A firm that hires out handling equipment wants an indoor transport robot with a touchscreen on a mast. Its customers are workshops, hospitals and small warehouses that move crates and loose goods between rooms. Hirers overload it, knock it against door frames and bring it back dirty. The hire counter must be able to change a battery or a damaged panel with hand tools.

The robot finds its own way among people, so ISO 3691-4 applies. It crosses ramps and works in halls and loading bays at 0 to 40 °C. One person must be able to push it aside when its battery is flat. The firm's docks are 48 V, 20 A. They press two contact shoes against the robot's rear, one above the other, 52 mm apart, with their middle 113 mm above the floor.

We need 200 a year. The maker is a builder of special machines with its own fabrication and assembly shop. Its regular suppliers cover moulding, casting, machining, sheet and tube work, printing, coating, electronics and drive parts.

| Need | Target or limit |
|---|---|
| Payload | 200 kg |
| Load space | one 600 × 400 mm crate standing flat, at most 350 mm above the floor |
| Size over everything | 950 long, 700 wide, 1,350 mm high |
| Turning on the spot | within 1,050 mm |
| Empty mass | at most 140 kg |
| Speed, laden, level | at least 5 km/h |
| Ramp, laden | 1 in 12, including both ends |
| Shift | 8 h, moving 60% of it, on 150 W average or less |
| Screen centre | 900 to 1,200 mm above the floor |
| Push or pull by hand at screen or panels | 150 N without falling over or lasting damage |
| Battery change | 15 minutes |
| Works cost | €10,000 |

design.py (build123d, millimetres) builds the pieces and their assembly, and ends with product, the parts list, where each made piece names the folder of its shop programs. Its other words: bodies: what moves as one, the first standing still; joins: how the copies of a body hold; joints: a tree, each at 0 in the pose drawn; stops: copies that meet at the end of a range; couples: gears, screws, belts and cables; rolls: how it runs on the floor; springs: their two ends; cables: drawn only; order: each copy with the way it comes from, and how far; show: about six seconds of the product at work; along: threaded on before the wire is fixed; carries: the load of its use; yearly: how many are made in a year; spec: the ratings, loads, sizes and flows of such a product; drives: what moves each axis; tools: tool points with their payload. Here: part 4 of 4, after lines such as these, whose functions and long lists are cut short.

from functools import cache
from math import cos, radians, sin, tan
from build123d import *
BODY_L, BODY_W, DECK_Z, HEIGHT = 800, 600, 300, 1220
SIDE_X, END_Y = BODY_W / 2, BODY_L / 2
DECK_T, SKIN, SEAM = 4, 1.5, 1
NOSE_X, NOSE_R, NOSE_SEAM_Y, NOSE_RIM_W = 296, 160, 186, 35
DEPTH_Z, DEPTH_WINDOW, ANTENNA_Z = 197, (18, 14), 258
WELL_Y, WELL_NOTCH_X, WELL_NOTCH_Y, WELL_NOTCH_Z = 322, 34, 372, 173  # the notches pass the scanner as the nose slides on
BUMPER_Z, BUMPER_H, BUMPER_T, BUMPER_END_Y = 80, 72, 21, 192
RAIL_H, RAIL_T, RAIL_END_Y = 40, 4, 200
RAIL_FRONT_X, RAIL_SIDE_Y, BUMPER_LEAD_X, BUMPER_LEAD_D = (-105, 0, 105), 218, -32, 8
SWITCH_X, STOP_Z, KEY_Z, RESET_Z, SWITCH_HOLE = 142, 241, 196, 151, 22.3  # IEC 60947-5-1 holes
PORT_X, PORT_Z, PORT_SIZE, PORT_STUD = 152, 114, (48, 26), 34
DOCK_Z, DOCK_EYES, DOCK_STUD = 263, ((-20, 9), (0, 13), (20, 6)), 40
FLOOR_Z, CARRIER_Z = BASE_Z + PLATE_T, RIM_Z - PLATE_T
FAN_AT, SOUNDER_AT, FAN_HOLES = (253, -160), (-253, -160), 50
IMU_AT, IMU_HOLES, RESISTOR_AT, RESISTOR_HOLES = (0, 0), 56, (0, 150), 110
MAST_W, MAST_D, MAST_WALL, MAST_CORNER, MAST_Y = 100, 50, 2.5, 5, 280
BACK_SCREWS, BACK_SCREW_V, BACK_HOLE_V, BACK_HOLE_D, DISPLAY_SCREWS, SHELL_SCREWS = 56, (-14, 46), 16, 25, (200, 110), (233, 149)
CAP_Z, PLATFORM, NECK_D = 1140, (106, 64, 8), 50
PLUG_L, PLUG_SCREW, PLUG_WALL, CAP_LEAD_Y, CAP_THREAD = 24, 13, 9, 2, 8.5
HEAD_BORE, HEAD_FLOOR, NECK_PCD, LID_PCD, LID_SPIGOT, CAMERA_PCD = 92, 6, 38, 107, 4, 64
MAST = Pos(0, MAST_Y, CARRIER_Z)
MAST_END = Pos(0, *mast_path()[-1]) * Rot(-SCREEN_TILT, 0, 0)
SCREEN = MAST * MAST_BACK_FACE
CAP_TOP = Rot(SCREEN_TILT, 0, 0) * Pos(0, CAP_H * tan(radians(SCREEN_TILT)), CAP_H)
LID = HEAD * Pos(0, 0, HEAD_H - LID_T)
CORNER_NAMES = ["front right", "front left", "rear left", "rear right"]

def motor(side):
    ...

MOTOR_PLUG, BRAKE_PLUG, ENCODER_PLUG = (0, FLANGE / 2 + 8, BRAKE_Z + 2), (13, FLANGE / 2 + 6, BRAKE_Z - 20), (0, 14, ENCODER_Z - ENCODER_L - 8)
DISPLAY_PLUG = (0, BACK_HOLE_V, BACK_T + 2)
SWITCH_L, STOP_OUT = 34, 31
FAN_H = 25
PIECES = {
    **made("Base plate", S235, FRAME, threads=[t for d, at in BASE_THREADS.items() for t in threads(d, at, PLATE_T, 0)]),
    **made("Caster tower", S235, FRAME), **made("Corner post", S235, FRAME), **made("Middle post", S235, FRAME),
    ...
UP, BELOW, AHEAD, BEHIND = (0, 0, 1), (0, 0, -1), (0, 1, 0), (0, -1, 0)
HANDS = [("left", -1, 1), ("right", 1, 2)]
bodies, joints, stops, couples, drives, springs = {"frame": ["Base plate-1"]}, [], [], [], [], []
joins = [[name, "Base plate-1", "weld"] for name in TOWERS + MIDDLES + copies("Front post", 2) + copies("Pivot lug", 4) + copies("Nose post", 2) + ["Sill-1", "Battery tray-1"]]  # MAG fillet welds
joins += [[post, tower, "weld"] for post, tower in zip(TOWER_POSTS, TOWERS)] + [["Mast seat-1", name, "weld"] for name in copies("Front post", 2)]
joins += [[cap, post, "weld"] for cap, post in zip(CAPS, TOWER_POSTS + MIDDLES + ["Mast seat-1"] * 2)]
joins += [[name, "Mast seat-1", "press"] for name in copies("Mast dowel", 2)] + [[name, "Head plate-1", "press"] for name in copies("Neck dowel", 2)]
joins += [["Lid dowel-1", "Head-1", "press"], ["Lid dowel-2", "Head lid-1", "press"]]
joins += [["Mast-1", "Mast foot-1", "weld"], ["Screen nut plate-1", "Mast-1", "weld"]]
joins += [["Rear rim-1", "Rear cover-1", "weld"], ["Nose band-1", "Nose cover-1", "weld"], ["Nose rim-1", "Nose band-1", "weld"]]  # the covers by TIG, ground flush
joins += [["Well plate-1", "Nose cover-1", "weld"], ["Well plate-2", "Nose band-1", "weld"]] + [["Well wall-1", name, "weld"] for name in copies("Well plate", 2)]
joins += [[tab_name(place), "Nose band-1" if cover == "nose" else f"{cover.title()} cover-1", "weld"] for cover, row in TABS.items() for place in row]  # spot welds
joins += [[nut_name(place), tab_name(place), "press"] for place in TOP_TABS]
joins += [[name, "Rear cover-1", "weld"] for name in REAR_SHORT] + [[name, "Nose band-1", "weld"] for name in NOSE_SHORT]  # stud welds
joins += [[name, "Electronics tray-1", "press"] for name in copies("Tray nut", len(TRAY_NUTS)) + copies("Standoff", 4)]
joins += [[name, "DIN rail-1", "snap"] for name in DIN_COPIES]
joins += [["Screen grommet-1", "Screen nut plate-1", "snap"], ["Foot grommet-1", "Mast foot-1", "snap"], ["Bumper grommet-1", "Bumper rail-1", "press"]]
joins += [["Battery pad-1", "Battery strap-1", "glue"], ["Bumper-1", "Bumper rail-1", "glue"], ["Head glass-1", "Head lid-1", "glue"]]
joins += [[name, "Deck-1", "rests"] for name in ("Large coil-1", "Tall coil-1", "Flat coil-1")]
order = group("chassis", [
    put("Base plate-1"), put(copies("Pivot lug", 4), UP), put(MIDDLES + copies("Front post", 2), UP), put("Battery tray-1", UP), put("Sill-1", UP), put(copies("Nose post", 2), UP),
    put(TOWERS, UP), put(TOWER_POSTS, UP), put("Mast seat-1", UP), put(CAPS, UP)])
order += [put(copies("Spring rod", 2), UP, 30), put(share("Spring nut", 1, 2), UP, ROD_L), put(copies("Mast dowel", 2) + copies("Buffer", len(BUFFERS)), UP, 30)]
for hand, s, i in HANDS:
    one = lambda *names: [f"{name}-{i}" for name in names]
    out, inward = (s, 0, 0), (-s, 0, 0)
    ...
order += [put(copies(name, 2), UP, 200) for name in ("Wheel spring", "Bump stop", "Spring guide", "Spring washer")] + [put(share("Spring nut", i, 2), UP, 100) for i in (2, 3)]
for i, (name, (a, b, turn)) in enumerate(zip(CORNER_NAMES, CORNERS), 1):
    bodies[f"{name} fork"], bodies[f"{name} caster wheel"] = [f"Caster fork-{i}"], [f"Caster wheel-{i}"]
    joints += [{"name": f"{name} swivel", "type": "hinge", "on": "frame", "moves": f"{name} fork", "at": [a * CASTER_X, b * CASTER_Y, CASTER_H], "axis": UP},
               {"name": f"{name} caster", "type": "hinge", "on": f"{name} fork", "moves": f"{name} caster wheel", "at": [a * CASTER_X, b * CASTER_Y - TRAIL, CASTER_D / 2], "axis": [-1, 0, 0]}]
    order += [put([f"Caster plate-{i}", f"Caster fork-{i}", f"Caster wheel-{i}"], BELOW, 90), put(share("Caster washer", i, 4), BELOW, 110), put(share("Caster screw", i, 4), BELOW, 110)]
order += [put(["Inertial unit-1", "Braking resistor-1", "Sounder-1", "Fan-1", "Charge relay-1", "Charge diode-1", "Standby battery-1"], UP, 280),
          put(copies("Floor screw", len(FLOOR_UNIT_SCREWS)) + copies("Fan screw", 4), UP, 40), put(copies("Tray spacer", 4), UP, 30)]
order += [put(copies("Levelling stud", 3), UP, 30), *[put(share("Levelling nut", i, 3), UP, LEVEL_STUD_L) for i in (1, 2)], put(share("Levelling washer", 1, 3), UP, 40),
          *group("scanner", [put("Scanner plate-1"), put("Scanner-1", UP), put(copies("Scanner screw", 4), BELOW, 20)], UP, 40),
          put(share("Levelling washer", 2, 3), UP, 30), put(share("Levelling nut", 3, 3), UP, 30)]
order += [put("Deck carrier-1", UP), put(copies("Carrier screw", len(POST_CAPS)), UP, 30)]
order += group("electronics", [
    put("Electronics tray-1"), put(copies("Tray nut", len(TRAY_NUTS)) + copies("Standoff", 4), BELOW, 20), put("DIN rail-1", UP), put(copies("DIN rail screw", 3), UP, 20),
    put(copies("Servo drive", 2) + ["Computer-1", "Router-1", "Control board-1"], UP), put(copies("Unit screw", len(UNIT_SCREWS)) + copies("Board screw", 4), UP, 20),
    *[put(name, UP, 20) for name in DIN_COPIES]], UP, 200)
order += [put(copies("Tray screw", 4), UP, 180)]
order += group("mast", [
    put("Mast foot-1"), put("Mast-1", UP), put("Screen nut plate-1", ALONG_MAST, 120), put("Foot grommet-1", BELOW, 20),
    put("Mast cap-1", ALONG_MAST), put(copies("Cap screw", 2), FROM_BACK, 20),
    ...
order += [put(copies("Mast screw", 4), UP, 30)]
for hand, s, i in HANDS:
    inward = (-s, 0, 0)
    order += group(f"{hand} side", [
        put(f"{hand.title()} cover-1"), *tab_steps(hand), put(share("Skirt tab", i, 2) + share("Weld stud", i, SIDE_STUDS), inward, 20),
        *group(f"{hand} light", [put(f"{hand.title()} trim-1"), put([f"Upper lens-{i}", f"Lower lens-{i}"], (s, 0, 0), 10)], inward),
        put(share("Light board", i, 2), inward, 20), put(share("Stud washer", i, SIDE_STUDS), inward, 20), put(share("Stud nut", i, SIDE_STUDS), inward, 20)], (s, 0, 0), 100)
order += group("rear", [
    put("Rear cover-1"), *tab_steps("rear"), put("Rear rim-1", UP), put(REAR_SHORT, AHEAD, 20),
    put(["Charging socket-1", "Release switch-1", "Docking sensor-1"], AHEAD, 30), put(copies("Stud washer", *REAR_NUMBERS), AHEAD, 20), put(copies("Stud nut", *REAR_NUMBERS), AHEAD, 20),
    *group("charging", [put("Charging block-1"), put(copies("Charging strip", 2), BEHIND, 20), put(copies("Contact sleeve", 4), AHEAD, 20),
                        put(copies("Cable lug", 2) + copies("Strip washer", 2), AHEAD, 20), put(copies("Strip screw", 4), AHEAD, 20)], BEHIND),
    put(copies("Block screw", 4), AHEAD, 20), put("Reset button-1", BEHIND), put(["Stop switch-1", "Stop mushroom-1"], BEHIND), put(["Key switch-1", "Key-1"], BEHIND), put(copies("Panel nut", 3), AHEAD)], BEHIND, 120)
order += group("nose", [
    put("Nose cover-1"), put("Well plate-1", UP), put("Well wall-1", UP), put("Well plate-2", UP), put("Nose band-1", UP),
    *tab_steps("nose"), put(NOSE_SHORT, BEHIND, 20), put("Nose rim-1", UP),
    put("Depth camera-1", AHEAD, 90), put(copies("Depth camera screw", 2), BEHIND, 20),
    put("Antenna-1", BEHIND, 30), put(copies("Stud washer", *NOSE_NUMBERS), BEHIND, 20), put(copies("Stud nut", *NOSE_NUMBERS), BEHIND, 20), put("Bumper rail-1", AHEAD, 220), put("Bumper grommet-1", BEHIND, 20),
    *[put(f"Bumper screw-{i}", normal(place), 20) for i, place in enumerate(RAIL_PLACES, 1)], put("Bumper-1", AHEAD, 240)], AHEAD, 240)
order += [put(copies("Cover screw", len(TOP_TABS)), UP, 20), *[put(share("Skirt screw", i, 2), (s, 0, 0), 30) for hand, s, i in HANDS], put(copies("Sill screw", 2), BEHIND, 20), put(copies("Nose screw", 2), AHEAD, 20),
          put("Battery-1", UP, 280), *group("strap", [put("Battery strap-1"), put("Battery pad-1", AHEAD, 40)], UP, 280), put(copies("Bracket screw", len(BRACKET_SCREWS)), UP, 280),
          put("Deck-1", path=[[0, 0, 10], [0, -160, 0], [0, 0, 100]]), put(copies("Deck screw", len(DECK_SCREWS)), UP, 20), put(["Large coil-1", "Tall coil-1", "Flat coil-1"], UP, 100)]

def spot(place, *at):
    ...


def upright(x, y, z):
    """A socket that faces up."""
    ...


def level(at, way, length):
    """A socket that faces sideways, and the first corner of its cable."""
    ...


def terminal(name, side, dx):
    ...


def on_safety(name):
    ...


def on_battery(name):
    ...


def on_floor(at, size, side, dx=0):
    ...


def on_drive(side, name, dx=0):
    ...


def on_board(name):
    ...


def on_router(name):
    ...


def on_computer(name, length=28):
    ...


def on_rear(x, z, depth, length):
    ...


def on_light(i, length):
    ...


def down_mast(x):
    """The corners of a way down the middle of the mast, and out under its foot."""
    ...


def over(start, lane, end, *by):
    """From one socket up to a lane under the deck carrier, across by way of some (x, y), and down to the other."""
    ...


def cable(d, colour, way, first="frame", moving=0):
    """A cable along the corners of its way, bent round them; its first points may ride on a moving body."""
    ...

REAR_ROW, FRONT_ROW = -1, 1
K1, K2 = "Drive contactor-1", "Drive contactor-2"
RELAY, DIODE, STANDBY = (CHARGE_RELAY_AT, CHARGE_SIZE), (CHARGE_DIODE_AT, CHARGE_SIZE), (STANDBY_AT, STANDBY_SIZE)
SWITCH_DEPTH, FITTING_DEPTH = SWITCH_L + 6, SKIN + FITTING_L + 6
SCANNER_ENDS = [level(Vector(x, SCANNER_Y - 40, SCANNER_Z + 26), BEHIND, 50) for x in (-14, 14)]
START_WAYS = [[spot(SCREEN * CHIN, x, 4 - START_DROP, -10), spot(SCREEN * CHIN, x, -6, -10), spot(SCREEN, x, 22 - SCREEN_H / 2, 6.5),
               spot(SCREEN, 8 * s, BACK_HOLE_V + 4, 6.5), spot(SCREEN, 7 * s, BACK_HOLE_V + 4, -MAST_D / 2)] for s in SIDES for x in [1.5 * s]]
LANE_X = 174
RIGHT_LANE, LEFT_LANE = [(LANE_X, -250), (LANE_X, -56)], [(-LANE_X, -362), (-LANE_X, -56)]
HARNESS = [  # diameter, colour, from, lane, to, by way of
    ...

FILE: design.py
    (4, "black", terminal("Converter 12 V", REAR_ROW, -8), 234, on_computer("supply")),
    (3, "black", terminal("Converter 12 V", REAR_ROW, 8), 216, on_router("supply"), (54, 102)),
    (4, "black", terminal("Converter 24 V", REAR_ROW, -10), 236, on_board("supply")),
    (4, "black", terminal("Converter 24 V", REAR_ROW, 0), 258, on_safety("supply")),
    (3, "black", terminal("Converter 24 V", FRONT_ROW, 0), 246, on_drive(-1, "logic")),
    (3, "black", terminal("Converter 24 V", FRONT_ROW, 9), 246, on_drive(1, "logic"), (130, 102)),
    (3, "black", terminal("Converter 24 V", REAR_ROW, 10), 228, on_floor(*STANDBY, FRONT_ROW), RIGHT_LANE[1]),
    (3, "red", on_floor(*STANDBY, REAR_ROW), 180, on_rear(PORT_X + 4, PORT_Z, FITTING_DEPTH, 36), (LANE_X, -270)),
    (3, "red", on_rear(SWITCH_X + 4, STOP_Z + 2, SWITCH_DEPTH, 40), 254, terminal("Brake relay", REAR_ROW, 5), *RIGHT_LANE),
    (2.5, "red", START_WAYS[0] + down_mast(-11) + [Vector(20, 226, 243)], 282, terminal("Brake relay", FRONT_ROW, 0)),
    (3, "grey", on_safety("left brake"), 242, terminal("Brake relay", REAR_ROW, 0), (156, -46)),
    (3, "grey", on_safety("right brake"), 236, terminal("Brake relay", REAR_ROW, -5), (154, 4)),
    (3, "grey", on_drive(-1, "brake"), 242, on_safety("left request"), (42, 102)),
    (3, "grey", on_drive(1, "brake"), 268, on_safety("right request")),
    (4, "yellow", on_rear(SWITCH_X - 2, STOP_Z, SWITCH_DEPTH, 24), 280, on_safety("stop"), *RIGHT_LANE),
    (4, "yellow", on_rear(SWITCH_X, RESET_Z, SWITCH_DEPTH, 84), 272, on_safety("reset"), *RIGHT_LANE),
    (3, "yellow", on_safety("contactor 1"), 232, terminal(K1, REAR_ROW, 12), (30, -88)),
    (3, "yellow", on_safety("contactor 2"), 244, terminal(K2, FRONT_ROW, 14)),
    (3, "yellow", on_safety("precharge"), 252, terminal("Precharge relay", FRONT_ROW, -3)),
    (4, "yellow", on_safety("left sto"), 260, on_drive(-1, "sto"), (58, 96)),
    (4, "yellow", on_safety("right sto"), 276, on_drive(1, "sto")),
    (4, "green", on_safety("left speed"), 270, on_drive(-1, "speed"), (-26, 80)),
    (4, "green", on_safety("right speed"), 280, on_drive(1, "speed")),
    (3, "yellow", on_safety("board"), 234, on_board("safety")),
    (4, "yellow", level(Vector(BUMPER_LEAD_X, END_Y + RAIL_T, BUMPER_Z), BEHIND, 40) + [Vector(BUMPER_LEAD_X, 330, 66), Vector(BUMPER_LEAD_X, 262, 66), Vector(36, 240, 66)], 260, on_safety("bumper")),
    (6, "yellow", SCANNER_ENDS[1], 268, on_safety("scanner")),
    (4, "purple", on_board("can left"), 254, on_drive(-1, "can")),
    (4, "purple", on_board("can right"), 242, on_drive(1, "can")),
    (4, "purple", on_board("battery"), 282, on_battery("can")),
    (3, "grey", on_board("fan"), 276, upright(FAN_AT[0], FAN_AT[1], FLOOR_Z + FAN_H), RIGHT_LANE[1]),
    (3, "grey", on_board("sounder"), 280, upright(*SOUNDER_AT, FLOOR_Z + 32), LEFT_LANE[1]),
    (4, "grey", on_rear(0, DOCK_Z, FITTING_DEPTH, 16), 256, on_board("dock"), *LEFT_LANE, (-10, 34)),
    (4, "grey", on_board("computer"), 220, on_computer("board")),
    (3, "grey", on_board("imu"), 230, level(Vector(IMU_AT[0], IMU_AT[1] + 26, FLOOR_Z + 9), AHEAD, 20) + [Vector(36, 80, FLOOR_Z + 9), Vector(36, 224, FLOOR_Z + 9)]),
    (3, "grey", on_board("light 1"), 246, on_light(0, 40)),
    (3, "grey", on_board("light 2"), 254, on_light(1, 60), (-14, 124)),
    (3, "grey", on_board("light 3"), 254, on_light(2, 40)),
    (3, "grey", on_board("light 4"), 254, on_light(3, 60)),
    (5, "white", upright(RESISTOR_AT[0], RESISTOR_AT[1] + 30, FLOOR_Z + 30) + [Vector(0, 180, 100), Vector(0, 232, 100)], 278, on_drive(1, "resistor")),
    (5, "blue", on_router("computer"), 214, on_computer("router", 40), (10, 212)),
    (3, "black", on_router("antenna"), 258, level(Vector(0, END_Y - FITTING_DEPTH, ANTENNA_Z), BEHIND, 30), (70, 290)),
]
cables = [cable(d, colour, over(*way)) for d, colour, *way in HARNESS]
cables += [
    cable(3, "red", on_rear(PORT_X - 2, PORT_Z, FITTING_DEPTH, 24) + on_rear(SWITCH_X + 4, KEY_Z - 2, SWITCH_DEPTH, 14)[::-1]),
    cable(3, "red", on_rear(SWITCH_X + 4, KEY_Z + 2, SWITCH_DEPTH, 16) + on_rear(SWITCH_X + 4, STOP_Z - 2, SWITCH_DEPTH, 16)[::-1]),
    cable(5, "blue", SCANNER_ENDS[0] + on_computer("scanner", 30)[::-1]),
    cable(4, "black", level(Vector(0, WELL_Y + SKIN - 6, DEPTH_Z), BEHIND, 30) + on_computer("depth", 20)[::-1]),
    cable(4, "black", [spot(LID, 0, 0, -LID_SPIGOT - 34), spot(MAST * MAST_END * CAP_TOP, 0, 0, -PLATFORM[2]), spot(MAST * MAST_END, 0, CAP_LEAD_Y, -14), spot(MAST * MAST_END, -18, 0, -70)] + down_mast(-18) + on_computer("head", 56)[::-1]),
    cable(4, "black", [spot(SCREEN, *DISPLAY_PLUG), spot(SCREEN, 0, BACK_HOLE_V, -MAST_D / 2)] + down_mast(-4) + on_computer("screen", 46)[::-1]),
    cable(1.5, "grey", START_WAYS[1] + down_mast(18) + [on_board("start")[0] + Vector(u, v, 50) for u, v in ((16, 60), (0, 0))] + on_board("start")),
]
for hand, s, i in HANDS:  # each rises from near the arm's pivot past the tray's front edge in an untied loop, which gives 15 each way
    power, release, feedback = (spot(motor(s), *at) for at in (MOTOR_PLUG, BRAKE_PLUG, ENCODER_PLUG))
    cables += [cable(8, "orange", over(level(power, AHEAD, 75) + [Vector(s * 150, 236, 190)], 278, on_drive(s, "motor")), f"{hand} arm", 3),
               cable(3, "grey", over(level(release, UP, 14) + [Vector(release.X, 226, release.Z + 14)], 250, terminal("Brake relay", FRONT_ROW, 5 * s)), f"{hand} arm", 4),
               cable(5, "green", over(level(feedback, AHEAD, 18) + [Vector(s * 70, 258, 160), Vector(s * 180, 250, 200)], 256, on_drive(s, "encoder")), f"{hand} arm", 2)]

product = {
    "name": "Indoor transport robot with touchscreen mast, 200 kg",
    "yearly": 200,
    "pieces": PIECES,
    "bodies": bodies,
    "joins": joins,
    "joints": joints,
    "stops": stops,
    "springs": springs,
    "couples": couples,
    "drives": drives,
    "cables": cables,
    "order": order,
    "rolls": {"along": AHEAD, "wheels": [[f"{hand} wheel", f"Tyre-{i}"] for hand, s, i in HANDS] + [[f"{name} caster", f"Caster wheel-{i}"] for i, name in enumerate(CORNER_NAMES, 1)]},
    "tools": [{"on": "Deck-1", "at": [0, 0, DECK_Z], "payload_kg": 200}],
    "carries": [{"on": ["Deck-1"], "newtons": 1960}],
    "show": [{"move": {"roll": 700}, "seconds": 2.5}, {"light": True, "seconds": 0.5},
             {"move": {f"{name} swivel": 180 for name in CORNER_NAMES}, "seconds": 1}, {"move": {"roll": 0}, "seconds": 2.5}],
    "spec": {"size": [BODY_L + BUMPER_T + STOP_OUT, 2 * (NOSE_X + BUMPER_T), HEIGHT], "grams": 120000, "volts": 48, "watts": 150, "run_hours": 8},  # size over bumper and stop button
}
